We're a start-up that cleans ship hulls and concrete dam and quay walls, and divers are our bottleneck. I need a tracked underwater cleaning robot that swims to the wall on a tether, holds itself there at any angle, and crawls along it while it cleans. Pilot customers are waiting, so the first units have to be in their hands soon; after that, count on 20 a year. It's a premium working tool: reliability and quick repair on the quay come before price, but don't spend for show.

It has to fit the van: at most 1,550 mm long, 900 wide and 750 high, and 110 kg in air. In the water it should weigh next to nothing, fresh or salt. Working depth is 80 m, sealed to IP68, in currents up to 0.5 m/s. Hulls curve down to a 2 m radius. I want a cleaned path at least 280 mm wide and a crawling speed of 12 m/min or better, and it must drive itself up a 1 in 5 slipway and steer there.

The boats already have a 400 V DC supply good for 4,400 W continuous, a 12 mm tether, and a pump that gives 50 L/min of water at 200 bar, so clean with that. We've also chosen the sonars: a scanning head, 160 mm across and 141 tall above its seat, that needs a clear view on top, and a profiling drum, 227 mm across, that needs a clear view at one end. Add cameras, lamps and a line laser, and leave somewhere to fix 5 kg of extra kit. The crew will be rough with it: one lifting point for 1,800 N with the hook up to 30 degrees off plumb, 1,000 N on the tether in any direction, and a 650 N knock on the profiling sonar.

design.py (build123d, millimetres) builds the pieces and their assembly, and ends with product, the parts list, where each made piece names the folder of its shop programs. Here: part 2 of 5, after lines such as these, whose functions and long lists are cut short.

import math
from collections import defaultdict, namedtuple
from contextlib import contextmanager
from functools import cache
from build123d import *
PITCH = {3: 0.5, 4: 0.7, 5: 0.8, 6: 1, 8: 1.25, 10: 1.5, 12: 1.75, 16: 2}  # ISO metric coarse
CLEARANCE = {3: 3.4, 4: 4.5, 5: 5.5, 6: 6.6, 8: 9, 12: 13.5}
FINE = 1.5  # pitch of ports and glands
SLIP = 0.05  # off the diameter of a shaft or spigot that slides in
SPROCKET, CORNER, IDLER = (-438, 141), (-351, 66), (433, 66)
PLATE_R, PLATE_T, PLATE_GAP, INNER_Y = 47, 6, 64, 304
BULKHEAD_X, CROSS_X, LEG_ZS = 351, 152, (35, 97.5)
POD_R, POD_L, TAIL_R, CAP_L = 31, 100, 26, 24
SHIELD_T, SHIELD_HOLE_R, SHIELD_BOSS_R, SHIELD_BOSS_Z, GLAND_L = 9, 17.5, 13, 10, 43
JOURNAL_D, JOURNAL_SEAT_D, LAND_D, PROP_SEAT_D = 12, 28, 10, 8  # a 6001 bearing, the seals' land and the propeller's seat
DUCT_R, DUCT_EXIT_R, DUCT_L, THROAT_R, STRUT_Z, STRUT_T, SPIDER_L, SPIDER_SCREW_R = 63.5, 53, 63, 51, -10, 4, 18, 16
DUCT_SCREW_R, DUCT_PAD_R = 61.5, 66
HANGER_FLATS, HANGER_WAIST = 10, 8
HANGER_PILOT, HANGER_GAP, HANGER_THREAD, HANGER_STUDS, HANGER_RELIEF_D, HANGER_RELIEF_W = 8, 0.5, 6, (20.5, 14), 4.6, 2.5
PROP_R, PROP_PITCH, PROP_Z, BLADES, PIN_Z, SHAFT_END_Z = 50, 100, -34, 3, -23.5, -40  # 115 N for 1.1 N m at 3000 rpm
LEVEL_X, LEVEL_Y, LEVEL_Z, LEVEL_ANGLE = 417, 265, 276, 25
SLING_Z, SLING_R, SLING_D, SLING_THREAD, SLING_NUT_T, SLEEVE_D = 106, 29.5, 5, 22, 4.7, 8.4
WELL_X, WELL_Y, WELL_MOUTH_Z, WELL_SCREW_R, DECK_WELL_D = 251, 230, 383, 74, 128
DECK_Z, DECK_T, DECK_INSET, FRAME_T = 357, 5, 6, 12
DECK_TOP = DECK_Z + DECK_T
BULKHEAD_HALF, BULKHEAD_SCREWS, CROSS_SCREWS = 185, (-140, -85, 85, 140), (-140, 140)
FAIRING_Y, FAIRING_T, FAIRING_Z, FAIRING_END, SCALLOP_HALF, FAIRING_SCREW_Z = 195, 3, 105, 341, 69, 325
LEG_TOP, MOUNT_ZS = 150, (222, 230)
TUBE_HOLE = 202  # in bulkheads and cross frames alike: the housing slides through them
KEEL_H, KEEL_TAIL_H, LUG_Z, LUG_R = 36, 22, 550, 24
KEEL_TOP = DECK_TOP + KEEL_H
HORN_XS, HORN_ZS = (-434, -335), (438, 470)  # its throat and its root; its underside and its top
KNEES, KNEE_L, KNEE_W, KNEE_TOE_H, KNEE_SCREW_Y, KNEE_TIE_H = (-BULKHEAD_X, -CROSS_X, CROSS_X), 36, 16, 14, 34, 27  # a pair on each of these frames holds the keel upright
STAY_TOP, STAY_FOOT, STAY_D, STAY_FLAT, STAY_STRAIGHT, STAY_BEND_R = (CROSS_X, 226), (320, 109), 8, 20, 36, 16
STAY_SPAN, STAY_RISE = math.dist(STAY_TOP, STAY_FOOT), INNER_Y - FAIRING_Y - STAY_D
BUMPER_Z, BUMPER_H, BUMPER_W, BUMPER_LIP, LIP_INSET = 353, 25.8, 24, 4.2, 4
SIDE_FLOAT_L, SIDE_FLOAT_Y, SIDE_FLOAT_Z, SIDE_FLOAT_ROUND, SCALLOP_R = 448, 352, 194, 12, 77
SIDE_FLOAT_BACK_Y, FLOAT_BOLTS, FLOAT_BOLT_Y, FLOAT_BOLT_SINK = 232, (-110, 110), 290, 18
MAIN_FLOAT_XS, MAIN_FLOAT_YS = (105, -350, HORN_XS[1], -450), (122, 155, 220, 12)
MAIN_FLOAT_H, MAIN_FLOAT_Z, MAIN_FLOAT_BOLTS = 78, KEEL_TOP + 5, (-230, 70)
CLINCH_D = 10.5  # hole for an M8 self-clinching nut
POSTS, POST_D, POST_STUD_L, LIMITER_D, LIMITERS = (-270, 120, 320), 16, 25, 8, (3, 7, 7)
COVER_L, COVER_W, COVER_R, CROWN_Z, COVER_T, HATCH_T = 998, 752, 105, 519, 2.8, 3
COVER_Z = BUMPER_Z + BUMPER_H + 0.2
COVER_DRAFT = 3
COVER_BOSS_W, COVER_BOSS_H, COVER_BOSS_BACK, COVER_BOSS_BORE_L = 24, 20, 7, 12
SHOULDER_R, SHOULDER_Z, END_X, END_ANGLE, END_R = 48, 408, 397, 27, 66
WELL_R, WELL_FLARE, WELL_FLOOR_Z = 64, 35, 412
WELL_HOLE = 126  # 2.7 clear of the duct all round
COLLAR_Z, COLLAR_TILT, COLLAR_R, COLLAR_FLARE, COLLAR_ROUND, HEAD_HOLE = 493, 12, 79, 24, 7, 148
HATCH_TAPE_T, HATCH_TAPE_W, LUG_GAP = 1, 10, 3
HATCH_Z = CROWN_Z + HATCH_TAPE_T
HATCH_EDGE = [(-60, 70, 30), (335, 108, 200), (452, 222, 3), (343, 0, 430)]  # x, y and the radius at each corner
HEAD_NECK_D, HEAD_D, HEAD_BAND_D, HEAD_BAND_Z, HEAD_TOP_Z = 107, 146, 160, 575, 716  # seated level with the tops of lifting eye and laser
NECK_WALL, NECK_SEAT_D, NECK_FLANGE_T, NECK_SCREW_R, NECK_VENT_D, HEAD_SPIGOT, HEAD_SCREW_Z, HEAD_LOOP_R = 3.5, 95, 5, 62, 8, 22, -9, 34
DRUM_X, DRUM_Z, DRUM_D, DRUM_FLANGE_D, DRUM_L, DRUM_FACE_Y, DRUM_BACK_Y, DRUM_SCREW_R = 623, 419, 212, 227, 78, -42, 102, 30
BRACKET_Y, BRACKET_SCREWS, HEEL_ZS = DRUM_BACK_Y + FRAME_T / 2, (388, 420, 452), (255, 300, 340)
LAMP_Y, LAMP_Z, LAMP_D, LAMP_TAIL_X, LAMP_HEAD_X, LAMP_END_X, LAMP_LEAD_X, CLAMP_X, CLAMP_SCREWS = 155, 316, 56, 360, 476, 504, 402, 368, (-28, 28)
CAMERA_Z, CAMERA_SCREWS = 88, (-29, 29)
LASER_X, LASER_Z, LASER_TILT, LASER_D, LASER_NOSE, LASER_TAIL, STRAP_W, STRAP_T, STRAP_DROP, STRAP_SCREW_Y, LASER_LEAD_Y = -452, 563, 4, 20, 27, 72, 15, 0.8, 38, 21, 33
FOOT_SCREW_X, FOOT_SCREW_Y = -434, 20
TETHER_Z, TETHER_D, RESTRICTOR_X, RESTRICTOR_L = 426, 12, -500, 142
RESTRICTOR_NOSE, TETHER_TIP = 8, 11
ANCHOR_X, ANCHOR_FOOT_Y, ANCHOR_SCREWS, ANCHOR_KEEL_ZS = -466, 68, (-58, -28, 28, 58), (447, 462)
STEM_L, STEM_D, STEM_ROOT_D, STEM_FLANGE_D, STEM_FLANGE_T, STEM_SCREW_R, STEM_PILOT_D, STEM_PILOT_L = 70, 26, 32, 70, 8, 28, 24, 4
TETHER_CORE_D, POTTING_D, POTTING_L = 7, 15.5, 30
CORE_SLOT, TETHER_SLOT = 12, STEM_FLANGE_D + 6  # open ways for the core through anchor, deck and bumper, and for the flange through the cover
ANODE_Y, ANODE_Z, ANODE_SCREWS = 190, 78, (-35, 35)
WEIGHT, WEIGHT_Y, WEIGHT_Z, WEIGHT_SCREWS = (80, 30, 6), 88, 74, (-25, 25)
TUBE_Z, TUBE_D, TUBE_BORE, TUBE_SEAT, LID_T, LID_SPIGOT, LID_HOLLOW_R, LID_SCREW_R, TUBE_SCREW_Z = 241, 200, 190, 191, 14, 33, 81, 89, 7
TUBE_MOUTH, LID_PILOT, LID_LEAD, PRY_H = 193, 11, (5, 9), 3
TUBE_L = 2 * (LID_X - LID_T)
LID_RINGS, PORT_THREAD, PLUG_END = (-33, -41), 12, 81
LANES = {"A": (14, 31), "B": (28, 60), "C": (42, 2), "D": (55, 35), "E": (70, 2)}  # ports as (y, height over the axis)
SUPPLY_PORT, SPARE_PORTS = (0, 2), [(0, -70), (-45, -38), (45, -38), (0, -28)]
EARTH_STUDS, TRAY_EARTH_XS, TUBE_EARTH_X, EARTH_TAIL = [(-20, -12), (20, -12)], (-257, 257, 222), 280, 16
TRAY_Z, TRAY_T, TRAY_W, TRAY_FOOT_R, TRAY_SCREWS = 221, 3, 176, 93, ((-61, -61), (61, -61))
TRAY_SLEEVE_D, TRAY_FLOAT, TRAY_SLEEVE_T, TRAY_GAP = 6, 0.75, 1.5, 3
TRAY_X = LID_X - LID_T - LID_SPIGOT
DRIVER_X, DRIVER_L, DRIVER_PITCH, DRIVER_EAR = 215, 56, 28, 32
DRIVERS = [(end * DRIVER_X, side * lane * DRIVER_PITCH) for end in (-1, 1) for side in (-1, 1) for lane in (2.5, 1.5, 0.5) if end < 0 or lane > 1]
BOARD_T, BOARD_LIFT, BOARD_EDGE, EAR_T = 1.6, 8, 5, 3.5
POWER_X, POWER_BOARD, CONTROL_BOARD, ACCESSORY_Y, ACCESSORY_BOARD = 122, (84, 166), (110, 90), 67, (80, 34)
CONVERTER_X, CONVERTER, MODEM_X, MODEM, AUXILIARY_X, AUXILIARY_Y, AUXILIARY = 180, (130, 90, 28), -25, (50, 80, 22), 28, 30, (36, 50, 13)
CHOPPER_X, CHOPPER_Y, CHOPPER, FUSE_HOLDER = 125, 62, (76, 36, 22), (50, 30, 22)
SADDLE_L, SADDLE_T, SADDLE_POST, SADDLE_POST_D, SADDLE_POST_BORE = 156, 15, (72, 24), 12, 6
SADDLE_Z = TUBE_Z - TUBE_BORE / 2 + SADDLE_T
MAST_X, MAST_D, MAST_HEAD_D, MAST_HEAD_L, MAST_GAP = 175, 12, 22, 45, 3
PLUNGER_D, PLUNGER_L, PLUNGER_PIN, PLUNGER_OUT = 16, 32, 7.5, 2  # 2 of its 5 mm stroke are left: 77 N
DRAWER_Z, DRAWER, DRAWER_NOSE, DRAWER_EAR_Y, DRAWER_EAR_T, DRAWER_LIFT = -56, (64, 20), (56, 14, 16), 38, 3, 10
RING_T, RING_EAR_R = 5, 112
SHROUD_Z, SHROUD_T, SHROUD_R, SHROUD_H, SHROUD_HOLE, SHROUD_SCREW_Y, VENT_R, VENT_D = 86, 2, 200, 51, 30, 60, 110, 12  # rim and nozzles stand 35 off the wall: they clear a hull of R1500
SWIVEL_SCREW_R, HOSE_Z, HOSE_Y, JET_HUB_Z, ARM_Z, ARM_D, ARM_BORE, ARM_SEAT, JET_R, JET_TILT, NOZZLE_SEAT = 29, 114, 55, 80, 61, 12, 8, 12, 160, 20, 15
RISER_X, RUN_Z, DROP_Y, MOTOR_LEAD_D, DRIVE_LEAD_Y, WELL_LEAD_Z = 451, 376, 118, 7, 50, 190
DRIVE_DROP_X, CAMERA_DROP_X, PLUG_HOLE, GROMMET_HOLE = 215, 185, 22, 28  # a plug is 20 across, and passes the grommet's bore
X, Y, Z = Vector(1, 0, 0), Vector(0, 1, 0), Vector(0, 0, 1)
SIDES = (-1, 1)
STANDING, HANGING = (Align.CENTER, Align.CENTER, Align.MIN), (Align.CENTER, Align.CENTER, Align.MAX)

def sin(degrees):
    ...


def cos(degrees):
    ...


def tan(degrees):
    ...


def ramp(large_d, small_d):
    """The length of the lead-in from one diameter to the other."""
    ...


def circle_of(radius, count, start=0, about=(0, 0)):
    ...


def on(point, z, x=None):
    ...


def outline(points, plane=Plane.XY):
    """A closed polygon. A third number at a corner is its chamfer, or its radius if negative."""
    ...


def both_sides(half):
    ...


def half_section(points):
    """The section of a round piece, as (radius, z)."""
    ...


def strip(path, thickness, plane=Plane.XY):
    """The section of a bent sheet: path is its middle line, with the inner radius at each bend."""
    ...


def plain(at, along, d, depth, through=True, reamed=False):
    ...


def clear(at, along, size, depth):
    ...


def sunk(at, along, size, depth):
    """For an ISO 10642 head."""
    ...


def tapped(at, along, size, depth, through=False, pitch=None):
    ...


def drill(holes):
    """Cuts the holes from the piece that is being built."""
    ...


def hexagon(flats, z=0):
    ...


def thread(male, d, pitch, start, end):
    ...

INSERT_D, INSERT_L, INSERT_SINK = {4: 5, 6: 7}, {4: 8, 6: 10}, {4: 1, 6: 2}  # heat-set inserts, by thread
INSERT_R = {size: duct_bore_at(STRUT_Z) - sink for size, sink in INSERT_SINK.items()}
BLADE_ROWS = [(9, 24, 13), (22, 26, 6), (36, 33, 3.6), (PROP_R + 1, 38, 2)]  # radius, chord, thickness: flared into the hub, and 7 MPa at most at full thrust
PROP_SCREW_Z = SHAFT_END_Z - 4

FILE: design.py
@cache
def make_propeller(hand):
    """hand is 1 for a right-handed propeller and -1 for its mirror image."""
    with BuildPart() as blade:
        for radius, chord, thickness in BLADE_ROWS:
            with BuildSketch(Plane.YZ.offset(radius)):
                with Locations((0, PROP_Z)):
                    Ellipse(chord / 2, thickness / 2, rotation=hand * math.degrees(math.atan(PROP_PITCH / (2 * math.pi * radius))))
        loft()
        Cylinder(PROP_R, 2 * DUCT_L, mode=Mode.INTERSECT)
    with BuildPart() as propeller:
        revolve(half_section([(0, -SPIDER_L - 1), (19.5, -SPIDER_L - 1), (15, -42, -25), (7, -52), (0, -52)]), Axis.Z)
        with PolarLocations(0, BLADES):
            add(blade.part)
        Cylinder(PROP_SEAT_D / 2 + 0.15, 0.5 - SHAFT_END_Z, align=HANGING, mode=Mode.SUBTRACT)
        with Locations((0, 0, PROP_SCREW_Z)):
            Cylinder(4, 10, align=HANGING, mode=Mode.SUBTRACT)
            Cylinder(2.3, 10, align=STANDING, mode=Mode.SUBTRACT)
        with Locations((0, 0, PIN_Z - 1.5)):
            Box(21, 3.2, 10, align=STANDING, mode=Mode.SUBTRACT)  # takes the cross pin
    return propeller.part


HANGER_H, HANGER_TOP = DECK_Z - LEVEL_Z - DUCT_PAD_R, DECK_Z - LEVEL_Z - DUCT_PAD_R + HANGER_STUDS[1]
HANGER_PILOT_L = DUCT_PAD_R - INSERT_R[HANGER_THREAD]
HANGER_THREAD_ZS = (-HANGER_PILOT_L - HANGER_RELIEF_W, HANGER_H + HANGER_RELIEF_W)  # where each thread leaves its relief
HANGER = [(0, -HANGER_STUDS[0]), (HANGER_THREAD / 2, -HANGER_STUDS[0], 0.7), (HANGER_THREAD / 2, HANGER_THREAD_ZS[0]), (HANGER_RELIEF_D / 2, HANGER_THREAD_ZS[0]),
          (HANGER_RELIEF_D / 2, -HANGER_PILOT_L), (HANGER_PILOT / 2, -HANGER_PILOT_L, 0.3), (HANGER_PILOT / 2, HANGER_GAP, -0.4), (0.6 * HANGER_FLATS, HANGER_GAP, 1),
          (0.6 * HANGER_FLATS, 6), (HANGER_WAIST / 2, 6), (HANGER_WAIST / 2, HANGER_H - 4), (0.6 * HANGER_FLATS, HANGER_H - 4), (0.6 * HANGER_FLATS, HANGER_H, 1),
          (HANGER_RELIEF_D / 2, HANGER_H), (HANGER_RELIEF_D / 2, HANGER_THREAD_ZS[1]), (HANGER_THREAD / 2, HANGER_THREAD_ZS[1]), (HANGER_THREAD / 2, HANGER_TOP, 0.7), (0, HANGER_TOP)]
HANGER_THREADS = [thread(True, HANGER_THREAD, PITCH[HANGER_THREAD], (0, 0, start), (0, 0, end)) for start, end in zip(HANGER_THREAD_ZS, (-HANGER_STUDS[0], HANGER_TOP))]


@cache
def make_duct_hanger():
    """Its pilot passes through the duct and is tightened on the face of the strut's insert, metal on metal, so its collar stays clear of the duct's pad.

    That face and the shoulder under the deck share the thrust's bending with the studs."""
    with BuildPart() as hanger:
        extrude(hexagon(HANGER_FLATS, -HANGER_STUDS[0]), HANGER_STUDS[0] + HANGER_TOP)
        revolve(half_section(HANGER), Axis.Z, mode=Mode.INTERSECT)
    return hanger.part


SLING_LEG = DECK_TOP + 8 - LEVEL_Z


@cache
def make_u_bolt():
    with BuildPart() as bolt:
        with BuildLine():
            Line((-SLING_R, SLING_LEG), (-SLING_R, 0))
            CenterArc((0, 0), SLING_R, 180, 180)
            Line((SLING_R, 0), (SLING_R, SLING_LEG))
        with BuildSketch(Plane((-SLING_R, SLING_LEG, 0), z_dir=Y)):
            Circle(SLING_D / 2)
        sweep()
    return bolt.part


@cache
def make_pod_cradle():
    """Lies in the cap's groove and sleeves the U-bolt up to its nuts under the deck, so that reverse thrust cannot lift the pod."""
    with BuildPart() as cradle:
        with BuildSketch():
            add(outline(both_sides([(SLING_R - 3, 14), (SLING_R - 3, 36)])))
            Circle(SLING_R - SLING_D / 2, mode=Mode.SUBTRACT)
        extrude(amount=SLING_D / 2 - 0.1, both=True)
        with Locations(*[on((side * SLING_R, DECK_Z - SLING_NUT_T - LEVEL_Z, 0), Y) for side in SIDES]):
            Cylinder(SLEEVE_D / 2, 55, align=HANGING)
            Cylinder(CLEARANCE[SLING_D] / 2, 55, align=HANGING, mode=Mode.SUBTRACT)
    return cradle.part


def level_thruster(end, side):
    return on((end * LEVEL_X, side * LEVEL_Y, LEVEL_Z), (-end * cos(LEVEL_ANGLE), side * sin(LEVEL_ANGLE), 0), Z)


def well_thruster(end, side):
    return on((end * WELL_X, side * WELL_Y, WELL_MOUTH_Z), -Z, X)


def spot(frame, x, y, z):
    return (frame * Pos(x, y, z)).position


CORNERS = [(end, side) for end in SIDES for side in SIDES]
LEVEL_LEAD_Z = POD_L + CAP_L + GLAND_L + 25


# ---------------------------------------------------------------- frame

def leg_holes():
    return [tapped((side * INNER_Y, z, 0), -side * X, 6, 14) for side in SIDES for z in LEG_ZS]


def deck_edge_holes(places):
    """For the deck, and for the keel's knees."""
    return [tapped((y, DECK_Z, 0), -Y, 6, 14) for y in (*places, -KNEE_SCREW_Y, KNEE_SCREW_Y)]


def bulkhead_outline():
    """Drawn as (y, z)."""
    with BuildSketch() as sketch:
        add(outline(both_sides([(215, 55, -30), (250, 22, -10), (INNER_Y, 22), (INNER_Y, CORNER[1] - 12), (INNER_Y - 10, CORNER[1] - 12, -3), (INNER_Y - 10, CORNER[1] + 12, -3),
                                (INNER_Y, CORNER[1] + 12), (INNER_Y, 118), (BULKHEAD_HALF, 198, -60), (BULKHEAD_HALF, DECK_Z)])))
        with Locations((0, TUBE_Z)):
            Circle(TUBE_HOLE / 2, mode=Mode.SUBTRACT)
        for side in SIDES:
            inner = 115 if side < 0 else BRACKET_Y + 19  # leaves a post behind the sonar bracket's heel
            add(outline([(side * inner, 182, -15), (side * 167, 182, -15), (side * 167, 334, -15), (side * inner, 334, -15)]), mode=Mode.SUBTRACT)
            add(outline([(side * 248, 88, -6), (side * 281, 88, -6), (side * 281, 38, -6), (side * 258, 38, -6), (side * 248, 50, -6)]), mode=Mode.SUBTRACT)
            add(outline([(side * 84, 92, -10), (side * 225, 92, -20), (side * 260, 111, -8), (side * 165, 168, -15), (side * 100, 168, -10)]), mode=Mode.SUBTRACT)
        with Locations((0, CAMERA_Z)):
            Circle(PLUG_HOLE / 2, mode=Mode.SUBTRACT)
        with Locations((HOSE_Y, HOSE_Z)):
            Circle(8.5, mode=Mode.SUBTRACT)
    return sketch.face()


BULKHEAD_HOLES = [*leg_holes(), *deck_edge_holes(BULKHEAD_SCREWS), *(tapped((*p, FRAME_T / 2), -Z, 6, FRAME_T, through=True) for p in circle_of(RING_EAR_R, 4, 45, (0, TUBE_Z))),
                  tapped((0, DECK_Z, 0), -Y, 6, DECK_Z - TUBE_Z - TUBE_HOLE / 2, through=True), *(clear((BRACKET_Y, z, FRAME_T / 2), -Z, 6, FRAME_T) for z in HEEL_ZS),  # the keel's tail, and the sonar bracket
                  *(tapped((y, CAMERA_Z, FRAME_T / 2), -Z, 4, FRAME_T, through=True) for y in CAMERA_SCREWS),
                  *(tapped((ANODE_Y + y, ANODE_Z, FRAME_T / 2), -Z, 6, FRAME_T, through=True) for y in ANODE_SCREWS),
                  *(tapped((side * WEIGHT_Y + y, WEIGHT_Z, FRAME_T / 2), -Z, 6, FRAME_T, through=True) for side in SIDES for y in WEIGHT_SCREWS),
                  *(tapped((side * (BULKHEAD_HALF + 1), z, 0), -side * X, 4, 9) for side in SIDES for z in MOUNT_ZS)]  # the last are for accessories


@cache
def make_bulkhead():
    with BuildPart() as bulkhead:
        extrude(bulkhead_outline(), FRAME_T / 2, both=True)
        drill(BULKHEAD_HOLES)
    return bulkhead.part


WEIGHT_HOLES = [clear((y, 0, WEIGHT[2]), -Z, 6, WEIGHT[2]) for y in WEIGHT_SCREWS]


def trim_weight_outline():
    with BuildSketch() as sketch:
        RectangleRounded(*WEIGHT[:2], 5)
    return sketch.face()


@cache
def make_trim_weight():
    """110 g."""
    with BuildPart() as weight:
        extrude(trim_weight_outline(), WEIGHT[2])
        drill(WEIGHT_HOLES)
    return weight.part


CROSS_HALF, CROSS_SILL = FAIRING_Y - FAIRING_T, SHROUD_Z + 18


def cross_frame_outline():
    """Drawn as (y, z)"""
    with BuildSketch() as sketch:
        add(outline(both_sides([(222, SHROUD_Z, -15), (262, 22, -10), (INNER_Y, 22), (INNER_Y, 112), (228, LEG_TOP, -10), (CROSS_HALF, LEG_TOP), (CROSS_HALF, DECK_Z)])))
        with Locations((0, TUBE_Z)):
            Circle(TUBE_HOLE / 2, mode=Mode.SUBTRACT)
        for side in SIDES:
            add(outline([(side * 76, CROSS_SILL, -10), (side * 172, CROSS_SILL, -12), (side * 172, 334, -12), (side * 118, 334, -12), (side * 118, 195, -60), (side * 76, 148, -10)]), mode=Mode.SUBTRACT)
            add(outline([(side * 190, CROSS_SILL, -8), (side * 230, CROSS_SILL, -20), (side * 280, 30, -6), (side * 280, 104, -10), (side * 224, 132, -10), (side * 190, 132, -8)]), mode=Mode.SUBTRACT)
        with Locations((0, HOSE_Z)):
            SlotOverall(70, 26, mode=Mode.SUBTRACT)
    return sketch.face()


CROSS_FRAME_HOLES = [*leg_holes(), *deck_edge_holes(CROSS_SCREWS), *(tapped((side * CROSS_HALF, z, 0), -side * X, 6, 14) for side in SIDES for z in (STAY_TOP[1], FAIRING_SCREW_Z)),
                     *(tapped((side * SHROUD_SCREW_Y, SHROUD_Z, 0), Y, 6, 12) for side in SIDES)]


@cache
def make_cross_frame():
    with BuildPart() as frame:
        extrude(cross_frame_outline(), FRAME_T / 2, both=True)
        drill(CROSS_FRAME_HOLES)
    return frame.part


def plan(inset):
    """The cover's outline at its rim, drawn in by inset."""
    with BuildSketch() as sketch:
        RectangleRounded(COVER_L - 2 * inset, COVER_W - 2 * inset, COVER_R - inset)
    return sketch.face()


BUMPER_SCREW_INSET = 15
RIM_X, RIM_Y = COVER_L / 2 - BUMPER_SCREW_INSET, COVER_W / 2 - BUMPER_SCREW_INSET
BUMPER_SCREWS = [(end * x, -y) for end in SIDES for x, y in ((380, RIM_Y), (RIM_X, 230))]
RIM_SCREWS = [(end * x, -y) for end in SIDES for x, y in ((140, RIM_Y), (RIM_X, 50))]  # these go on through the bumper into the cover's bosses
RISER_SLOT, RISER_SLOT_X = (30, 160), RISER_X - 9
LEVEL_HOLE = (spot(level_thruster(1, 1), 0, 0, LEVEL_LEAD_Z).X, COVER_W / 2 - BUMPER_W - GROMMET_HOLE / 2 - 4)  # clear of the bumper
LEAD_HOLES = [(end * x, side * y) for end, side in CORNERS for x, y in ((LAMP_LEAD_X, LAMP_Y), LEVEL_HOLE)]


def deck_outline():
    with BuildSketch() as sketch:
        add(plan(DECK_INSET))
        with GridLocations(2 * WELL_X, 2 * WELL_Y, 2, 2):
            Circle(DECK_WELL_D / 2, mode=Mode.SUBTRACT)
        with GridLocations(2 * RISER_SLOT_X, 0, 2, 1):
            RectangleRounded(*RISER_SLOT, 8, mode=Mode.SUBTRACT)
        with Locations((-RISER_SLOT_X, 0)):  # the tether's core is laid in from the end
            Rectangle(COVER_L / 2 - RISER_SLOT_X, CORE_SLOT, align=(Align.MAX, Align.CENTER), mode=Mode.SUBTRACT)
        with GridLocations(2 * 249, 0, 2, 1):  # the leads drop through these
            RectangleRounded(162, 280, 14, mode=Mode.SUBTRACT)
        with GridLocations(2 * 77, 0, 2, 1):
            RectangleRounded(118, 300, 14, mode=Mode.SUBTRACT)
        with GridLocations(0, 2 * WELL_Y, 1, 2):  # the near one drains the sonar's neck
            Circle(45, mode=Mode.SUBTRACT)
        with GridLocations(2 * 445, 2 * 190, 2, 2):
            RectangleRounded(48, 100, 14, mode=Mode.SUBTRACT)
        with GridLocations(2 * 105, 2 * 218, 2, 2):
            RectangleRounded(80, 86, 14, mode=Mode.SUBTRACT)
        with GridLocations(0, 2 * 324, 1, 2):
            RectangleRounded(170, 48, 14, mode=Mode.SUBTRACT)
        with GridLocations(2 * 165, 2 * 320, 2, 2):
            RectangleRounded(80, 56, 14, mode=Mode.SUBTRACT)
        with GridLocations(2 * 405, 2 * 318, 2, 2):
            RectangleRounded(84, 52, 22, mode=Mode.SUBTRACT)
        with GridLocations(2 * 368, 2 * 232, 2, 2):
            RectangleRounded(56, 66, 14, mode=Mode.SUBTRACT)
        with Locations(*LEAD_HOLES):
            Circle(GROMMET_HOLE / 2, mode=Mode.SUBTRACT)
    return sketch.face()


def deck_holes():
    def row(kind, places, size, **more):
        return [kind((*tuple(place)[:2], 0), Z, size, DECK_T, **more) for place in places]
    level = [level_thruster(*corner) for corner in CORNERS]
    return (row(clear, [(end * BULKHEAD_X, y) for end in SIDES for y in BULKHEAD_SCREWS] + [(end * CROSS_X, y) for end in SIDES for y in CROSS_SCREWS], 6)
            + row(clear, [(side * x, side * y) for side in SIDES for x, y in BUMPER_SCREWS + RIM_SCREWS], 4) + row(clear, [spot(frame, 0, 0, STRUT_Z) for frame in level], 6)
            + row(clear, [spot(frame, 0, side * SLING_R, SLING_Z) for frame in level for side in SIDES], 5)
            + row(clear, [(end * CLAMP_X, side * LAMP_Y + y) for end, side in CORNERS for y in CLAMP_SCREWS], 5)
            + row(tapped, [p for end, side in CORNERS for p in circle_of(WELL_SCREW_R, 4, 0, (end * WELL_X, side * WELL_Y))], 5, through=True)
            + row(clear, [(BULKHEAD_X, 0)] + [(x, side * KNEE_SCREW_Y) for x in KNEES for side in SIDES] + [(ANCHOR_X, y) for y in ANCHOR_SCREWS] + [(x, BRACKET_Y) for x in BRACKET_SCREWS], 6)
            + row(tapped, circle_of(NECK_SCREW_R, 6, 30, (0, -WELL_Y)), 5, through=True)
            + row(plain, [(x, side * FLOAT_BOLT_Y) for x in FLOAT_BOLTS for side in SIDES], CLINCH_D, reamed=True))


@cache
def make_deck():
    with BuildPart() as deck:
        extrude(deck_outline(), DECK_T, dir=Z)
        drill(deck_holes())
    return deck.part


BUMPER_REBATE, BUMPER_TOP = DECK_TOP - BUMPER_Z, BUMPER_Z + BUMPER_H + BUMPER_LIP
BUMPER_HOLES = [*(plain((*place, BUMPER_REBATE), Z, 3.3, 14, through=False) for place in BUMPER_SCREWS),
                *(clear((*place, BUMPER_REBATE), Z, 4, BUMPER_TOP - DECK_TOP) for place in RIM_SCREWS)]


@cache
def make_bumper():
    """The near half; the far one is the same piece turned round, and the tether's core passes between them."""
    with BuildPart() as bumper:
        extrude(Pos(0, 0, BUMPER_H / 2) * plan(-BUMPER_H / 2), BUMPER_H / 2, both=True, taper=45)
        extrude(Pos(0, 0, BUMPER_H) * plan(LIP_INSET), BUMPER_LIP)  # locates the cover
        extrude(plan(DECK_INSET - 0.3), BUMPER_REBATE, mode=Mode.SUBTRACT)
        extrude(plan(BUMPER_W), BUMPER_H + BUMPER_LIP, mode=Mode.SUBTRACT)
        split(bisect_by=Plane.XZ.offset(CORE_SLOT / 2))
        drill(BUMPER_HOLES)
    return bumper.part


FAIRING = both_sides([(-FAIRING_END + FAIRING_T / 2, 40), (-FAIRING_END + FAIRING_T / 2, FAIRING_T / 2, 10), (-WELL_X - SCALLOP_HALF, FAIRING_T / 2, 3),
                      (-WELL_X, 121, 73), (-WELL_X + SCALLOP_HALF, FAIRING_T / 2, 3)])
FAIRING_LEAD_HOLES = [plain((end * WELL_X, 40, WELL_LEAD_Z - FAIRING_Z), Y, PLUG_HOLE, 12) for end in SIDES]


@cache
def make_fairing():
    """Free-flooding; y runs inboard from its face."""
    with BuildPart() as fairing:
        extrude(strip(FAIRING, FAIRING_T), DECK_Z - FAIRING_Z)
        with GridLocations(2 * CROSS_X, 0, 2, 1):
            Box(FRAME_T + 4, 20, LEG_TOP + 1 - FAIRING_Z, align=STANDING, mode=Mode.SUBTRACT)
        drill([clear((end * CROSS_X, 0, z - FAIRING_Z), Y, 6, FAIRING_T) for end in SIDES for z in (STAY_TOP[1], FAIRING_SCREW_Z)] + FAIRING_LEAD_HOLES)
    return fairing.part


STAY_FLAT_T = 0.4 * STAY_D
STAY_HOLES = [clear((0, STAY_FLAT_T - STAY_D / 2, 0), -Y, 6, STAY_FLAT_T), clear((STAY_SPAN, STAY_RISE + STAY_D / 2 - STAY_FLAT_T, 0), Y, 6, STAY_FLAT_T)]


@cache
def make_stay():
    """From the hole at its foot; y runs inboard."""
    with BuildPart() as stay:
        with BuildLine():
            FilletPolyline((STAY_FLAT / 2, 0), (STAY_STRAIGHT, 0), (STAY_SPAN - STAY_STRAIGHT, STAY_RISE), (STAY_SPAN - STAY_FLAT / 2, STAY_RISE), radius=STAY_BEND_R)
        with BuildSketch(Plane.YZ.offset(STAY_FLAT / 2)):
            Circle(STAY_D / 2)
        sweep()
        with Locations((0, (STAY_FLAT_T - STAY_D) / 2, 0), (STAY_SPAN, STAY_RISE + (STAY_D - STAY_FLAT_T) / 2, 0)):
            Box(STAY_FLAT, STAY_FLAT_T, 1.96 * STAY_D)
        drill(STAY_HOLES)
    return stay.part


SIDE_FLOAT_H = DECK_Z - SIDE_FLOAT_Z


def side_float_outline():
    """The near one, in plan."""
    with BuildSketch() as sketch:
        add(outline(both_sides([(SIDE_FLOAT_L / 2 + 1, -SIDE_FLOAT_Y, -50), (SIDE_FLOAT_L / 2 + 1, -SIDE_FLOAT_BACK_Y)])))
        with Locations((-WELL_X, -WELL_Y + 12), (WELL_X, -WELL_Y + 12)):  # clear of the thrusters' wash
            Circle(SCALLOP_R - 5, mode=Mode.SUBTRACT)
        fillet(sketch.vertices().filter_by(lambda v: v.Y > -SIDE_FLOAT_Y + 51), SIDE_FLOAT_ROUND + 1)
    return sketch.face()


@cache
def make_side_float():
    with BuildPart() as block:
        extrude(side_float_outline(), SIDE_FLOAT_H, dir=Z)
        fillet(block.edges().group_by(Axis.Z)[0], SIDE_FLOAT_ROUND)
        with Locations(*[(x, -FLOAT_BOLT_Y) for x in FLOAT_BOLTS]):
            Cylinder(13, FLOAT_BOLT_SINK, align=STANDING, mode=Mode.SUBTRACT)
            Cylinder(CLEARANCE[8] / 2, SIDE_FLOAT_H, align=STANDING, mode=Mode.SUBTRACT)
    return block.part


def main_float_outline():
    (start, shoulder, notch, end), (far, near, wing, gap) = MAIN_FLOAT_XS, MAIN_FLOAT_YS
    with BuildSketch() as sketch:
        add(outline([(start, far, -30), (shoulder, far, -12), (shoulder, wing, -30), (end, wing, -30), (end, gap, -12), (notch, gap, -10), (notch, -gap, -10), (end, -gap, -12),
                     (end, -wing, -30), (shoulder, -wing, -30), (shoulder, -near, -12), (start, -near, -30)]))
        SlotCenterToCenter(3 * LUG_R, 2 * FRAME_T, mode=Mode.SUBTRACT)  # round the lifting lug
    return sketch.face()


MAIN_FLOAT_HOLES = [plain((POSTS[0], 0, MAIN_FLOAT_H), -Z, POST_D + 2, MAIN_FLOAT_H), *(clear((x, 0, MAIN_FLOAT_H), -Z, 6, MAIN_FLOAT_H) for x in MAIN_FLOAT_BOLTS)]


@cache
def make_main_float():
    with BuildPart() as block:
        extrude(main_float_outline(), MAIN_FLOAT_H, dir=Z)
        drill(MAIN_FLOAT_HOLES)
    return block.part


POST_H = CROWN_Z - COVER_T - KEEL_TOP
COVER_POST = [(0, 0), (POST_D / 2, 0, 0.5), (POST_D / 2, POST_H, 1), (0, POST_H)]
COVER_POST_HOLES = [tapped((0, 0, 0), Z, 6, 16), tapped((0, 0, POST_H), -Z, 6, 16), plain((POST_D / 2, 0, POST_H / 2), -X, 4, POST_D)]  # the cross hole takes a tommy bar


@cache
def make_cover_post():
    with BuildPart() as post:
        revolve(half_section(COVER_POST), Axis.Z)
        drill(COVER_POST_HOLES)
    return post.part


KEEL_X, KNEE_TIE_Z = ANCHOR_X + FRAME_T / 2, DECK_TOP + KNEE_TIE_H
KEEL_HOLES = [*(tapped((KEEL_X, z, 0), X, 6, 16) for z in ANCHOR_KEEL_ZS), *(clear((x, KNEE_TIE_Z, FRAME_T / 2), -Z, 6, FRAME_T) for x in KNEES),
              clear((BULKHEAD_X, DECK_TOP + KEEL_TAIL_H, 0), -Y, 6, KEEL_TAIL_H),
              *(tapped((x, KEEL_TOP, 0), -Y, 6, 14) for x in POSTS), *(tapped((x, KEEL_TOP, 0), -Y, 6, 17) for x in MAIN_FLOAT_BOLTS)]


def keel_outline():
    """Drawn as (x, z). Its horn reaches over the tether's core to the top of the anchor"""
    end, tail, (throat, root), (under, top) = BULKHEAD_X + 12, DECK_TOP + KEEL_TAIL_H, HORN_XS, HORN_ZS
    with BuildSketch() as sketch:
        add(outline([(throat, DECK_TOP), (end, DECK_TOP), (end, tail, -5), (BULKHEAD_X - 10, tail, -5), (POSTS[2] + 12, KEEL_TOP, -5),
                     (LUG_R, KEEL_TOP, -20), (LUG_R, LUG_Z), (-LUG_R, LUG_Z), (-LUG_R, KEEL_TOP, -20),
                     (root, KEEL_TOP, -40), (throat - 4, top, -12), (KEEL_X, top), (KEEL_X, under), (throat, under, -24)]))
        with Locations((0, LUG_Z)):
            Circle(LUG_R)
            Circle(LUG_R / 2, mode=Mode.SUBTRACT)
        with Locations((throat + 32, KEEL_TOP)):
            Circle(15, mode=Mode.SUBTRACT)
        with Locations(((CROSS_X + POSTS[2]) / 2, DECK_TOP + KEEL_H / 2)):
            SlotOverall(124, 16, mode=Mode.SUBTRACT)
    return sketch.face()

@cache
def make_keel():
    """Takes the tether's 1 kN, and twice the robot's weight on its lifting lug up to 30 degrees off plumb, into the frames. The lug's eye stands 15 above the hatch, open to a shackle."""
    with BuildPart() as keel:
        extrude(keel_outline(), FRAME_T / 2, both=True)
        drill(KEEL_HOLES)
    return keel.part


KNEE_OUTLINE = [(0, 0), (KNEE_L, 0), (KNEE_L, KNEE_TOE_H, -2), (KNEE_W, KNEE_TOE_H, -3), (KNEE_W, KEEL_H, -2), (0, KEEL_H)]
KNEE_HOLES = [clear((KNEE_SCREW_Y - FRAME_T / 2, KNEE_TOE_H, 0), -Y, 6, KNEE_TOE_H), clear((KNEE_W, KNEE_TIE_H, 0), -X, 6, KNEE_W)]


@cache
def make_keel_knee():
    """Drawn from the keel's side outward. A tie bolt squeezes the keel between two of them, and their toes are screwed through the deck into a frame"""
    with BuildPart() as knee:
        extrude(outline(KNEE_OUTLINE), FRAME_T / 2, both=True)
        drill(KNEE_HOLES)
    return knee.part


# ---------------------------------------------------------------- cover

SHOULDER_Y = COVER_W / 2 - SHOULDER_R / cos(COVER_DRAFT) - (SHOULDER_Z - COVER_Z) * tan(COVER_DRAFT)
CROWN_ANGLE = 2 * math.degrees(math.atan((CROWN_Z - SHOULDER_R - SHOULDER_Z) / SHOULDER_Y))
CROWN_R = SHOULDER_R + SHOULDER_Y / sin(CROWN_ANGLE)


def slope_z(x):
    """The height of the cover's sloping ends."""
    return CROWN_Z - (abs(x) - END_X) * tan(END_ANGLE)


@cache
def cover_blank(inset, bottom):
    """The cover's form without its wells, drawn in by inset and carried down to bottom."""
    def wall(half, z):
        return half - inset / cos(COVER_DRAFT) - (z - COVER_Z) * tan(COVER_DRAFT)
    low = bottom - 5
    side, top = (Vector(SHOULDER_Y, SHOULDER_Z) + Vector(cos(a), sin(a)) * (SHOULDER_R - inset) for a in (COVER_DRAFT, 90 - CROWN_ANGLE))
    ridge = slope_z(0) - inset / cos(END_ANGLE)
    knee = (ridge - wall(COVER_L / 2, 0) * tan(END_ANGLE)) / (1 - tan(COVER_DRAFT) * tan(END_ANGLE))
    flank = [(wall(COVER_R, bottom), bottom), (wall(COVER_R, knee), knee, inset - END_R), (0, ridge - (COVER_L / 2 - COVER_R) * tan(END_ANGLE))]
    with BuildPart() as body:
        for half, other, plane in ((COVER_L / 2, COVER_W / 2, Plane.XZ), (COVER_W / 2, COVER_L / 2, Plane.YZ)):
            extrude(outline(both_sides([(half - COVER_R + r, *rest) for r, *rest in flank]), plane), other - COVER_R, both=True)
        corner = Solid.revolve(half_section([(0, bottom), *flank]), 90, Axis.Z)
        add([Pos(end * (COVER_L / 2 - COVER_R), side * (COVER_W / 2 - COVER_R)) * Rot(0, 0, math.degrees(math.atan2(side, end)) - 45) * corner for end, side in CORNERS])
        with BuildSketch(Plane.YZ):
            with BuildLine():
                ThreePointArc((-top.X, top.Y), (0, CROWN_Z - inset), top)
                RadiusArc(top, side, SHOULDER_R - inset)
                Polyline(side, (wall(COVER_W / 2, low), low), (-wall(COVER_W / 2, low), low), (-side.X, side.Y))
                RadiusArc((-side.X, side.Y), (-top.X, top.Y), SHOULDER_R - inset)
            make_face()
        extrude(amount=COVER_L, both=True, mode=Mode.INTERSECT)
    return body.part


def cover_body(inset, bottom):
    collar = Plane((0, -WELL_Y, COLLAR_Z), X, (0, -cos(COLLAR_TILT), -sin(COLLAR_TILT)))
    radius, centre = COLLAR_FLARE + inset, Vector(COLLAR_R + COLLAR_FLARE * cos(20), COLLAR_FLARE * sin(20))
    rim, foot = (centre.X - math.sqrt(radius ** 2 - (centre.Y + inset) ** 2), -inset), centre - Vector(sin(25), cos(25)) * radius
    with BuildPart() as body:
        add(cover_blank(inset, bottom))
        with Locations((0, 0, WELL_FLOOR_Z - inset)), GridLocations(2 * WELL_X, 2 * WELL_Y, 2, 2):
            Cone(WELL_R + inset, WELL_R + inset + 4, 140, align=STANDING, mode=Mode.SUBTRACT)
        wells = body.faces().filter_by(GeomType.CONE).filter_by(lambda f: f.bounding_box().size.X < 3 * WELL_R and abs(f.center().X) < END_X)
        fillet([e for f in wells for e in f.edges() if e.geom_type == GeomType.BSPLINE], WELL_FLARE - inset)
        with BuildSketch(collar) as section:
            with BuildLine():
                RadiusArc(rim, foot, -radius)
                Polyline(foot, foot + Vector(14, -10), (foot.X, -36), (0, -36), (0, -inset), rim)
            make_face()
            fillet(section.vertices().sort_by_distance((*rim, 0))[0], COLLAR_ROUND - inset)
        revolve(axis=Axis(collar.origin, collar.y_dir))
    return body.part


def cover_openings():
    """Under the hatch: round the lifting lug, and over the leads; they let the air out too"""
    with BuildSketch() as sketch:
        Circle(45)
        with Locations((sum(POSTS[1:]) / 2, 0)):
            RectangleRounded(150, 130, 20)
    return sketch.faces()


def tether_slot():
    """Open to the rim: the tether comes off with the cover on, and the cover with the tether on"""
    with BuildSketch() as sketch:
        with Locations((-COVER_L / 2 + 5, 0)):
            Rectangle(44, TETHER_SLOT)
    return sketch.face()


SLOPE_NORMAL = Vector(-sin(END_ANGLE), 0, cos(END_ANGLE))
FOOT_SCREWS = [Vector(FOOT_SCREW_X, side * FOOT_SCREW_Y, slope_z(FOOT_SCREW_X)) for side in SIDES]
COVER_HOLES = [*(plain((x, 0, CROWN_Z), -Z, LIMITER_D + 0.4, COVER_T) for x in POSTS), *(clear(p, -SLOPE_NORMAL, 4, COVER_T) for p in FOOT_SCREWS),
               plain((LASER_X - 3, LASER_LEAD_Y, slope_z(LASER_X - 3)), -SLOPE_NORMAL, 10, COVER_T)]


@cache
def make_cover():
    with BuildPart() as cover:
        add(cover_body(0, COVER_Z))
        add(cover_body(COVER_T, COVER_Z - 10), mode=Mode.SUBTRACT)
        with Locations((0, 0, WELL_FLOOR_Z)), GridLocations(2 * WELL_X, 2 * WELL_Y, 2, 2):
            Cylinder(WELL_HOLE / 2, 20, mode=Mode.SUBTRACT)
        with Locations((0, -WELL_Y, COLLAR_Z)):
            Cylinder(HEAD_HOLE / 2, 60, mode=Mode.SUBTRACT)
        extrude(cover_openings(), CROWN_Z + 10, dir=Z, mode=Mode.SUBTRACT)
        extrude(tether_slot(), TETHER_Z + TETHER_SLOT / 2, dir=Z, mode=Mode.SUBTRACT)
        drill(COVER_HOLES)
    return cover.part


COVER_BOSS_FACE = BUMPER_SCREW_INSET - COVER_T / cos(COVER_DRAFT) - (BUMPER_TOP - COVER_Z) * tan(COVER_DRAFT)
COVER_BOSS = [(-COVER_BOSS_BACK, 0), (COVER_BOSS_FACE, 0), (COVER_BOSS_FACE - COVER_BOSS_H * tan(COVER_DRAFT), COVER_BOSS_H), (-COVER_BOSS_BACK, COVER_BOSS_H)]
COVER_BOSS_SEATS = [Rot(0, 0, turn) * on((x, y, BUMPER_TOP), Z, -Y if y == -RIM_Y else X * (x / RIM_X)) for turn in (0, 180) for x, y in RIM_SCREWS]


@cache
def make_cover_boss():
    """Bonded inside the cover's wall, which lies toward +x, and screwed down on the bumper: it holds the rim against the water's lift in a dive"""
    with BuildPart() as boss:
        extrude(outline(COVER_BOSS, Plane.XZ), COVER_BOSS_W / 2, both=True)
        Cylinder(INSERT_D[4] / 2, COVER_BOSS_BORE_L, align=STANDING, mode=Mode.SUBTRACT)
    return boss.part


def hatch_outline():
    return outline([*((x, -y, -r) for x, y, r in HATCH_EDGE), *((x, y, -r) for x, y, r in HATCH_EDGE[-2::-1])])


def lug_slot():
    with BuildSketch() as sketch:
        RectangleRounded(2 * (LUG_R + LUG_GAP), FRAME_T + 2 * LUG_GAP, LUG_GAP)
    return sketch.face()


HATCH_HOLES = [plain((x, 0, HATCH_Z + HATCH_T), -Z, LIMITER_D + 0.4, HATCH_T) for x in POSTS[1:]]


def crown_layer(z, thickness):
    with BuildSketch(Plane.YZ) as sketch:
        with Locations((0, z - CROWN_R)):
            Circle(CROWN_R + thickness)
            Circle(CROWN_R, mode=Mode.SUBTRACT)
    return sketch.sketch


@cache
def make_hatch():
    with BuildPart() as hatch:
        extrude(crown_layer(HATCH_Z, HATCH_T), COVER_L / 2, both=True)
        extrude(hatch_outline(), CROWN_Z + 10, mode=Mode.INTERSECT)
        extrude(lug_slot(), CROWN_Z + 10, mode=Mode.SUBTRACT)
        drill(HATCH_HOLES)
    return hatch.part


# ---------------------------------------------------------------- brackets and tether

CLAMP_TOP, CLAMP_SCREW_Y = DECK_Z - LAMP_Z, -LAMP_D / 2 - 10


def lamp_clamp_outline():
    with BuildSketch() as sketch:
        Circle(LAMP_D / 2 + 7)
        Rectangle(LAMP_D + 14, CLAMP_TOP, align=(Align.CENTER, Align.MIN))
        with Locations((0, CLAMP_SCREW_Y + 3)):
            RectangleRounded(26, 20, 3)
        Circle(LAMP_D / 2, mode=Mode.SUBTRACT)
        Rectangle(3, LAMP_D, align=(Align.CENTER, Align.MAX), mode=Mode.SUBTRACT)
    return sketch.face()


CLAMP_HOLES = [*(tapped((x, CLAMP_TOP, 0), -Y, 5, 12) for x in CLAMP_SCREWS), clear((13, CLAMP_SCREW_Y, 0), -X, 5, 11.5)._replace(through=False, depth=11.6),
               tapped((-13, CLAMP_SCREW_Y, 0), X, 5, 11.5, through=True)]


@cache
def make_lamp_clamp():
    with BuildPart() as clamp:
        extrude(lamp_clamp_outline(), FRAME_T / 2, both=True)
        drill(CLAMP_HOLES)
    return clamp.part


HEEL_X = BULKHEAD_X + FRAME_T / 2
BRACKET_HOLES = [*(clear((*p, FRAME_T / 2), -Z, 6, FRAME_T) for p in circle_of(DRUM_SCREW_R, 4, 45, (DRUM_X, DRUM_Z))), *(tapped((x, DECK_Z, 0), -Y, 6, 14) for x in BRACKET_SCREWS),
                 *(tapped((HEEL_X, z, 0), X, 6, 15) for z in HEEL_ZS)]


def sonar_bracket_outline():
    """Drawn as (x, z)"""
    foot, end = HEEL_ZS[0] - 10, BRACKET_SCREWS[-1] + 8
    with BuildSketch() as sketch:
        add(outline([(HEEL_X, DECK_Z), (HEEL_X, foot), (HEEL_X + 22, foot, -6), (425, 298, -50), (COVER_L / 2 + 16, 304, -30), (546, 339, -60), (DRUM_X + 17, DRUM_Z - 38), (DRUM_X - 28, DRUM_Z + 30),
                     (COVER_L / 2 + 10, BUMPER_Z - 2, -12), (end + 14, BUMPER_Z - 2, -20), (end, DECK_Z)]))
        with Locations((DRUM_X, DRUM_Z)):
            Circle(DRUM_SCREW_R + 12)
            Circle(DRUM_SCREW_R - 10, mode=Mode.SUBTRACT)
    return sketch.face()


@cache
def make_sonar_bracket():
    """Its heel is bolted to the bulkhead, which takes a knock up or down on the drum; its top edge is screwed to the deck, which takes one from the side."""
    with BuildPart() as bracket:
        extrude(sonar_bracket_outline(), FRAME_T / 2, both=True)
        drill(BRACKET_HOLES)
    return bracket.part


NECK_H, NECK_BORE, NECK_LEAD_Z = HEAD_BAND_Z - DECK_TOP, HEAD_NECK_D - 2 * NECK_WALL, NECK_FLANGE_T + 4 + PLUG_HOLE / 2
NECK_FOOT_HOLES = [clear((*p, NECK_FLANGE_T), -Z, 5, NECK_FLANGE_T) for p in circle_of(NECK_SCREW_R, 6, 30)]
NECK_TOP_HOLES = [sunk((end * HEAD_NECK_D / 2, 0, NECK_H + HEAD_SCREW_Z), -end * X, 5, (HEAD_NECK_D - NECK_SEAT_D) / 2) for end in SIDES]  # above the cover's collar


@cache
def make_sonar_neck():
    """Stays on the deck when the cover comes off. The head lifts out of it with its plug, on a turn of spare lead."""
    seat = NECK_H - HEAD_SPIGOT - 3
    with BuildPart() as neck:
        revolve(half_section([(NECK_BORE / 2, 0), (NECK_SCREW_R + 7, 0), (NECK_SCREW_R + 7, NECK_FLANGE_T), (HEAD_NECK_D / 2, NECK_FLANGE_T, -3), (HEAD_NECK_D / 2, NECK_H),
                              (NECK_SEAT_D / 2, NECK_H, 1), (NECK_SEAT_D / 2, seat), (NECK_BORE / 2, seat - 4)]), Axis.Z)
        with Locations(on((0, NECK_BORE / 2 - 5, NECK_LEAD_Z), Y)):  # for the lead
            Cylinder(PLUG_HOLE / 2, 12, align=STANDING, mode=Mode.SUBTRACT)
        with Locations(on((0, NECK_BORE / 2 - 5, seat), Y)):  # lets the air out from under the head
            Cylinder(NECK_VENT_D / 2, 12, align=STANDING, mode=Mode.SUBTRACT)
        drill(NECK_FOOT_HOLES + NECK_TOP_HOLES)
    return neck.part


STRAP_MID = (LASER_D + STRAP_T) / 2 - 0.15  # a little closer than the laser that it grips
STRAP = both_sides([(-STRAP_SCREW_Y - 6, STRAP_T / 2 - STRAP_DROP), (-STRAP_MID, STRAP_T / 2 - STRAP_DROP, STRAP_T), (-STRAP_MID, STRAP_MID, LASER_D / 2 - 0.6)])
LASER = on((LASER_X, 0, LASER_Z), (cos(LASER_TILT), 0, -sin(LASER_TILT)), Y)  # x across, y up, z along the laser toward its lead
STRAP_SCREWS = [spot(LASER, side * STRAP_SCREW_Y, -STRAP_DROP, 0) for side in SIDES]
LASER_UP = spot(LASER, 0, 1, 0) - LASER.position


@cache
def make_laser_strap():
    with BuildPart() as strap:
        extrude(strip(STRAP, STRAP_T), STRAP_W / 2, both=True)
        drill([clear((side * STRAP_SCREW_Y, -STRAP_DROP, 0), Y, 3, STRAP_T) for side in SIDES])
    return strap.part


@cache
def make_laser_foot():
    with BuildPart() as foot:
        with BuildSketch(Plane(LASER)):
            add(outline(both_sides([(LASER_LEAD_Y + 6, -90), (LASER_LEAD_Y + 6, -STRAP_DROP, -3)])))
        extrude(amount=30)
        extrude(foot.faces().sort_by(Axis.X)[0], 9)
        split(bisect_by=Plane(FOOT_SCREWS[0], z_dir=SLOPE_NORMAL))
        with BuildSketch(Plane(LASER)):  # the saddle between the strap's legs
            with Locations((0, -5)):
                Rectangle(LASER_D - 1, STRAP_DROP - 4, align=(Align.CENTER, Align.MAX))
            Circle(LASER_D / 2, mode=Mode.SUBTRACT)
        extrude(amount=STRAP_W / 2, both=True)
        drill([*(plain(p, SLOPE_NORMAL, 3.2, 12, through=False) for p in FOOT_SCREWS), *(plain(p, -LASER_UP, 2.2, 10, through=False) for p in STRAP_SCREWS),
               plain((LASER_X - 3, LASER_LEAD_Y, LASER_Z - STRAP_DROP + 2), -Z, 6, 42)])
    return foot.part


ANCHOR_H, ANCHOR_TOP = TETHER_Z - DECK_TOP, HORN_ZS[1] + 1 - DECK_TOP
ANCHOR_HOLES = [*(tapped((*p, -FRAME_T / 2), Z, 6, FRAME_T, through=True) for p in circle_of(STEM_SCREW_R, 4, 45, (0, ANCHOR_H))), *(tapped((y, 0, 0), Y, 6, 14) for y in ANCHOR_SCREWS),
                *(sunk((0, z - DECK_TOP, -FRAME_T / 2), Z, 6, FRAME_T) for z in ANCHOR_KEEL_ZS)]


def tether_anchor_outline():
    """An arch, drawn as (y, z) from the deck; the seat of the stem's pilot is open downward, for the core"""
    with BuildSketch() as sketch:
        add(outline(both_sides([(ANCHOR_FOOT_Y, 0), (ANCHOR_FOOT_Y, 22, -8), (STEM_FLANGE_D / 2 + 2, ANCHOR_H - 8, -30), (STEM_FLANGE_D / 2 - 2, ANCHOR_TOP - 18, -15), (10, ANCHOR_TOP, -8)])))
        with Locations((0, ANCHOR_H)):
            Circle(STEM_PILOT_D / 2 + 0.2, mode=Mode.SUBTRACT)
            Rectangle(CORE_SLOT, ANCHOR_H, align=(Align.CENTER, Align.MAX), mode=Mode.SUBTRACT)
    return sketch.face()


@cache
def make_tether_anchor():
    """Stands on the deck by both feet, and is screwed to the keel's horn at its top."""
    with BuildPart() as anchor:
        extrude(tether_anchor_outline(), FRAME_T / 2, both=True)
        drill(ANCHOR_HOLES)
    return anchor.part


STEM_SEAT, POTTING_Z = ANCHOR_X - FRAME_T / 2 - RESTRICTOR_X, POTTING_L - STEM_PILOT_L
TETHER_STEM = [(POTTING_D / 2, -STEM_PILOT_L), (STEM_PILOT_D / 2, -STEM_PILOT_L, 1), (STEM_PILOT_D / 2, 0), (STEM_FLANGE_D / 2, 0, 0.5), (STEM_FLANGE_D / 2, STEM_FLANGE_T, 1),
               (STEM_ROOT_D / 2, STEM_FLANGE_T, -5), ((STEM_D - SLIP) / 2, STEM_SEAT), ((STEM_D - SLIP) / 2, STEM_L, -2), (TETHER_D / 2, STEM_L, 0.8),
               (TETHER_D / 2, POTTING_Z)]  # the tether's pull wedges its potted cone into this taper
STEM_HOLES = [clear((*p, STEM_FLANGE_T), -Z, 6, STEM_FLANGE_T) for p in circle_of(STEM_SCREW_R, 4, 45)]  # a key reaches them along the restrictor
RESTRICTOR = [(STEM_D / 2, 0, 0.5), (22, 0, 1), (17.5, RESTRICTOR_L - 17, -1.5), (22, RESTRICTOR_L - 12.5, -5), (22, RESTRICTOR_L, -6), (10.5, RESTRICTOR_L),
              (7.5, RESTRICTOR_L + RESTRICTOR_NOSE), (TETHER_D / 2, RESTRICTOR_L + RESTRICTOR_NOSE), (TETHER_D / 2, STEM_L - STEM_SEAT), (STEM_D / 2, STEM_L - STEM_SEAT)]


@cache
def make_tether_stem():
    """Stays on the tether, and comes off the robot by four screws from outside."""
    with BuildPart() as stem:
        revolve(half_section(TETHER_STEM), Axis.Z)
        drill(STEM_HOLES)
    return stem.part


@cache
def make_bend_restrictor():
    with BuildPart() as restrictor:
        revolve(half_section(RESTRICTOR), Axis.Z)
    return restrictor.part


# ---------------------------------------------------------------- pressure housing

# The screws pierce a mouth that is 0.6 wider than the free O-rings; these meet the bore only on the ramp behind it.
TUBE_END = [(TUBE_D / 2, TUBE_L / 2, 0.5), (TUBE_MOUTH / 2, TUBE_L / 2, 0.5), (TUBE_MOUTH / 2, TUBE_L / 2 - LID_PILOT), (TUBE_SEAT / 2, TUBE_L / 2 - LID_PILOT - ramp(TUBE_MOUTH, TUBE_SEAT)),
            (TUBE_SEAT / 2, TUBE_L / 2 - LID_SPIGOT - 1), (TUBE_BORE / 2, TUBE_L / 2 - LID_SPIGOT - 3)]
TUBE = [*TUBE_END, *((r, -z, *edge) for r, z, *edge in reversed(TUBE_END))]
TUBE_WAYS = [Vector(*p) for p in circle_of(1, 4, 45)]
TUBE_HOLES = [sunk(way * (TUBE_D / 2) + Z * (end * (TUBE_L / 2 - TUBE_SCREW_Z)), -way, 4, (TUBE_D - TUBE_MOUTH) / 2) for end in SIDES for way in TUBE_WAYS]
TUBE_EARTH_HOLE = sunk((0, TUBE_D / 2, TUBE_EARTH_X), -Y, 4, (TUBE_D - TUBE_BORE) / 2)  # for the tube's own earth stud; the bore is left bare round it


@cache
def make_pressure_tube():
    with BuildPart() as tube:
        revolve(half_section(TUBE), Axis.Z)
        drill([*TUBE_HOLES, TUBE_EARTH_HOLE])
    return tube.part


LID_PILOT_R, LID_R, LID_GROOVE_R = TUBE_MOUTH / 2 - SLIP, TUBE_SEAT / 2 - SLIP, TUBE_SEAT / 2 - 2.85  # grooves for a 3.55 cord
LID_STEP_Z, PRY_Y = 0.5 - LID_T - LID_PILOT, TUBE_MOUTH / 2 + 0.2
END_CAP = [(0, 0), (TUBE_D / 2 - LID_LEAD[0], 0), (TUBE_D / 2, -LID_LEAD[1]), (TUBE_D / 2, -LID_T, 0.5), (LID_PILOT_R, -LID_T), (LID_PILOT_R, LID_STEP_Z), (LID_R, LID_STEP_Z - ramp(TUBE_MOUTH, TUBE_SEAT)),
           *(p for z in LID_RINGS for p in ((LID_R, z + 2.4), (LID_GROOVE_R, z + 2.4), (LID_GROOVE_R, z - 2.4), (LID_R, z - 2.4))),
           (LID_R, -LID_T - LID_SPIGOT, 1.5), (LID_HOLLOW_R, -LID_T - LID_SPIGOT, 0.5), (LID_HOLLOW_R, -LID_T, -2), (0, -LID_T)]
PORTS = [*((side * y, z) for side in SIDES for y, z in LANES.values()), SUPPLY_PORT, *SPARE_PORTS]
LID_FACE_HOLES = [*(tapped((*p, 0), -Z, PORT_THREAD, LID_T, through=True, pitch=FINE) for p in PORTS), *(tapped((*p, 0), -Z, 6, 10) for p in circle_of(LID_SCREW_R, 6))]
LID_RIM_HOLES = [tapped(way * LID_PILOT_R - Z * (LID_T + TUBE_SCREW_Z), -way, 4, 10) for way in TUBE_WAYS]
LID_TRAY_HOLES = [tapped((*p, -LID_T - LID_SPIGOT), Z, 4, 10) for p in TRAY_SCREWS]
LID_EARTH_HOLES = [tapped((*p, -LID_T), Z, 4, 8) for p in EARTH_STUDS]  # each on a spot that is left bare
LID_DRAWER_HOLES = [tapped((side * DRAWER_EAR_Y, DRAWER_Z, -LID_T), Z, 4, 8.5) for side in SIDES]
LID_INNER_HOLES = LID_TRAY_HOLES + LID_EARTH_HOLES + LID_DRAWER_HOLES


@cache
def make_end_cap():
    """Its tapered rim leads the housing through the frames."""
    with BuildPart() as cap:
        revolve(half_section(END_CAP), Axis.Z)
        with PolarLocations(PRY_Y, 2, 90), Locations((0, 0, -LID_T)):  # two slots, to lever it off the tube
            Box(10, TUBE_D / 2, PRY_H, align=(Align.MIN, Align.CENTER, Align.MIN), mode=Mode.SUBTRACT)
        drill(LID_FACE_HOLES + LID_RIM_HOLES + LID_INNER_HOLES)
    return cap.part


def cap_ring_outline():
    with BuildSketch() as sketch:
        Circle(TUBE_D / 2 - 1)
        with PolarLocations(RING_EAR_R - 8, 4, 45):
            SlotCenterToCenter(16, 18)
        Circle(LID_HOLLOW_R + 1, mode=Mode.SUBTRACT)
    return sketch.face()


RING_HOLES = [clear((*p, RING_T), -Z, 6, RING_T) for p in circle_of(RING_EAR_R, 4, 45) + circle_of(LID_SCREW_R, 6)]


@cache
def make_cap_ring():
    """Holds an end cap to its bulkhead from outside; left on the cap, it is the handle by which the housing is drawn out."""
    with BuildPart() as ring:
        extrude(cap_ring_outline(), RING_T, dir=Z)
        drill(RING_HOLES)
    return ring.part


def board_posts(size):
    """At the corners, and behind the power board's row of terminals."""
    x, y = size[0] / 2 - BOARD_EDGE, size[1] / 2 - BOARD_EDGE
    return [(end * x, side * y) for end, side in CORNERS] + [(x, 0)] * (size is POWER_BOARD)


def module_ears(size):
    return [(end * (size[0] / 2 + 4), side * (size[1] / 2 - 8)) for end, side in (CORNERS if size is CONVERTER else CORNERS[::3])]


SADDLE_W = CONVERTER[1]
SADDLE_POSTS = [(end * SADDLE_POST[0], side * SADDLE_POST[1]) for end, side in CORNERS]
SADDLE_HOLES = [tapped((x, y, 0), -Z, size, math.ceil(math.sqrt(TUBE_BORE ** 2 / 4 - (abs(y) - size / 2) ** 2) - TUBE_BORE / 2 + SADDLE_T), through=True)
                for size, places in ((3, module_ears(CONVERTER)), (4, SADDLE_POSTS)) for x, y in places]


@cache
def make_heat_saddle():
    """A converter's baseplate lies on it in thermal paste, and a plunger presses it on 145 cm2 of the tube's wall, whichever way is up.

    160 W rise 2 K in paste and saddle, 13 K across a mean gap of 0.03 to the drawn bore, and 7 K in wall and still water."""
    with BuildPart() as saddle:
        with BuildSketch(Plane.YZ):
            with Locations((0, TUBE_BORE / 2 - SADDLE_T)):
                Circle(TUBE_BORE / 2)
            Rectangle(SADDLE_W, SADDLE_T + 1, align=(Align.CENTER, Align.MAX), mode=Mode.INTERSECT)
        extrude(amount=SADDLE_L / 2, both=True)
        drill(SADDLE_HOLES)
    return saddle.part


SADDLE_POST_L = TRAY_Z - TRAY_T - SADDLE_Z


@cache
def make_saddle_post():
    """Four of them carry the tray on a saddle, and lead it the drivers' 15 W."""
    with BuildPart() as post:
        with BuildSketch():
            Circle(SADDLE_POST_D / 2)
            Circle(SADDLE_POST_BORE / 2, mode=Mode.SUBTRACT)
        extrude(amount=SADDLE_POST_L)
    return post.part


MAST_H = TUBE_Z + TUBE_BORE / 2 - MAST_GAP - TRAY_Z
MAST = [(0, 0), (MAST_D / 2, 0, 0.5), (MAST_D / 2, MAST_H - MAST_HEAD_L - (MAST_HEAD_D - MAST_D) / 2), (MAST_HEAD_D / 2, MAST_H - MAST_HEAD_L), (MAST_HEAD_D / 2, MAST_H, 0.5), (0, MAST_H)]
MAST_HOLES = [tapped((0, 0, 0), Z, 6, 15), tapped((0, 0, MAST_H), -Z, PLUNGER_D, PLUNGER_L + 2)]


@cache
def make_plunger_mast():
    """Its plunger bears on the top of the tube with 77 N, against the 22 N that half the tray weighs."""
    with BuildPart() as mast:
        revolve(half_section(MAST), Axis.Z)
        drill(MAST_HOLES)
    return mast.part


BOARDS = [("Power board", (-POWER_X, 0), POWER_BOARD), ("Control board", (0, 0), CONTROL_BOARD), ("Power board", (POWER_X, 0), POWER_BOARD), ("Accessory board", (0, ACCESSORY_Y), ACCESSORY_BOARD)]
MODULES = [("Modem", (MODEM_X, 0), MODEM), ("Modem fuse holder", (-CHOPPER_X, -CHOPPER_Y), FUSE_HOLDER),
           *(("Auxiliary converter", (AUXILIARY_X, end * AUXILIARY_Y), AUXILIARY) for end in SIDES), *(("Brake chopper", (end * CHOPPER_X, -end * CHOPPER_Y), CHOPPER) for end in SIDES)]
BOARD_FEET = [(x + math.copysign(1, x) * dx, y + dy) for _, (x, y), size in BOARDS for dx, dy in board_posts(size)]
TRAY_FIXINGS = [*((x + end * DRIVER_EAR, y) for x, y in DRIVERS for end in SIDES), *BOARD_FEET, *((x + dx, y - dy) for _, (x, y), size in MODULES for dx, dy in module_ears(size))]
SADDLE_FIXINGS = [(end * CONVERTER_X + x, y) for end in SIDES for x, y in SADDLE_POSTS]
TRAY_TOP, FLANGE_X = TRAY_Z - TUBE_Z, TRAY_X - TRAY_GAP - TRAY_T  # the inner face of both flanges, which stand clear of the leak probes
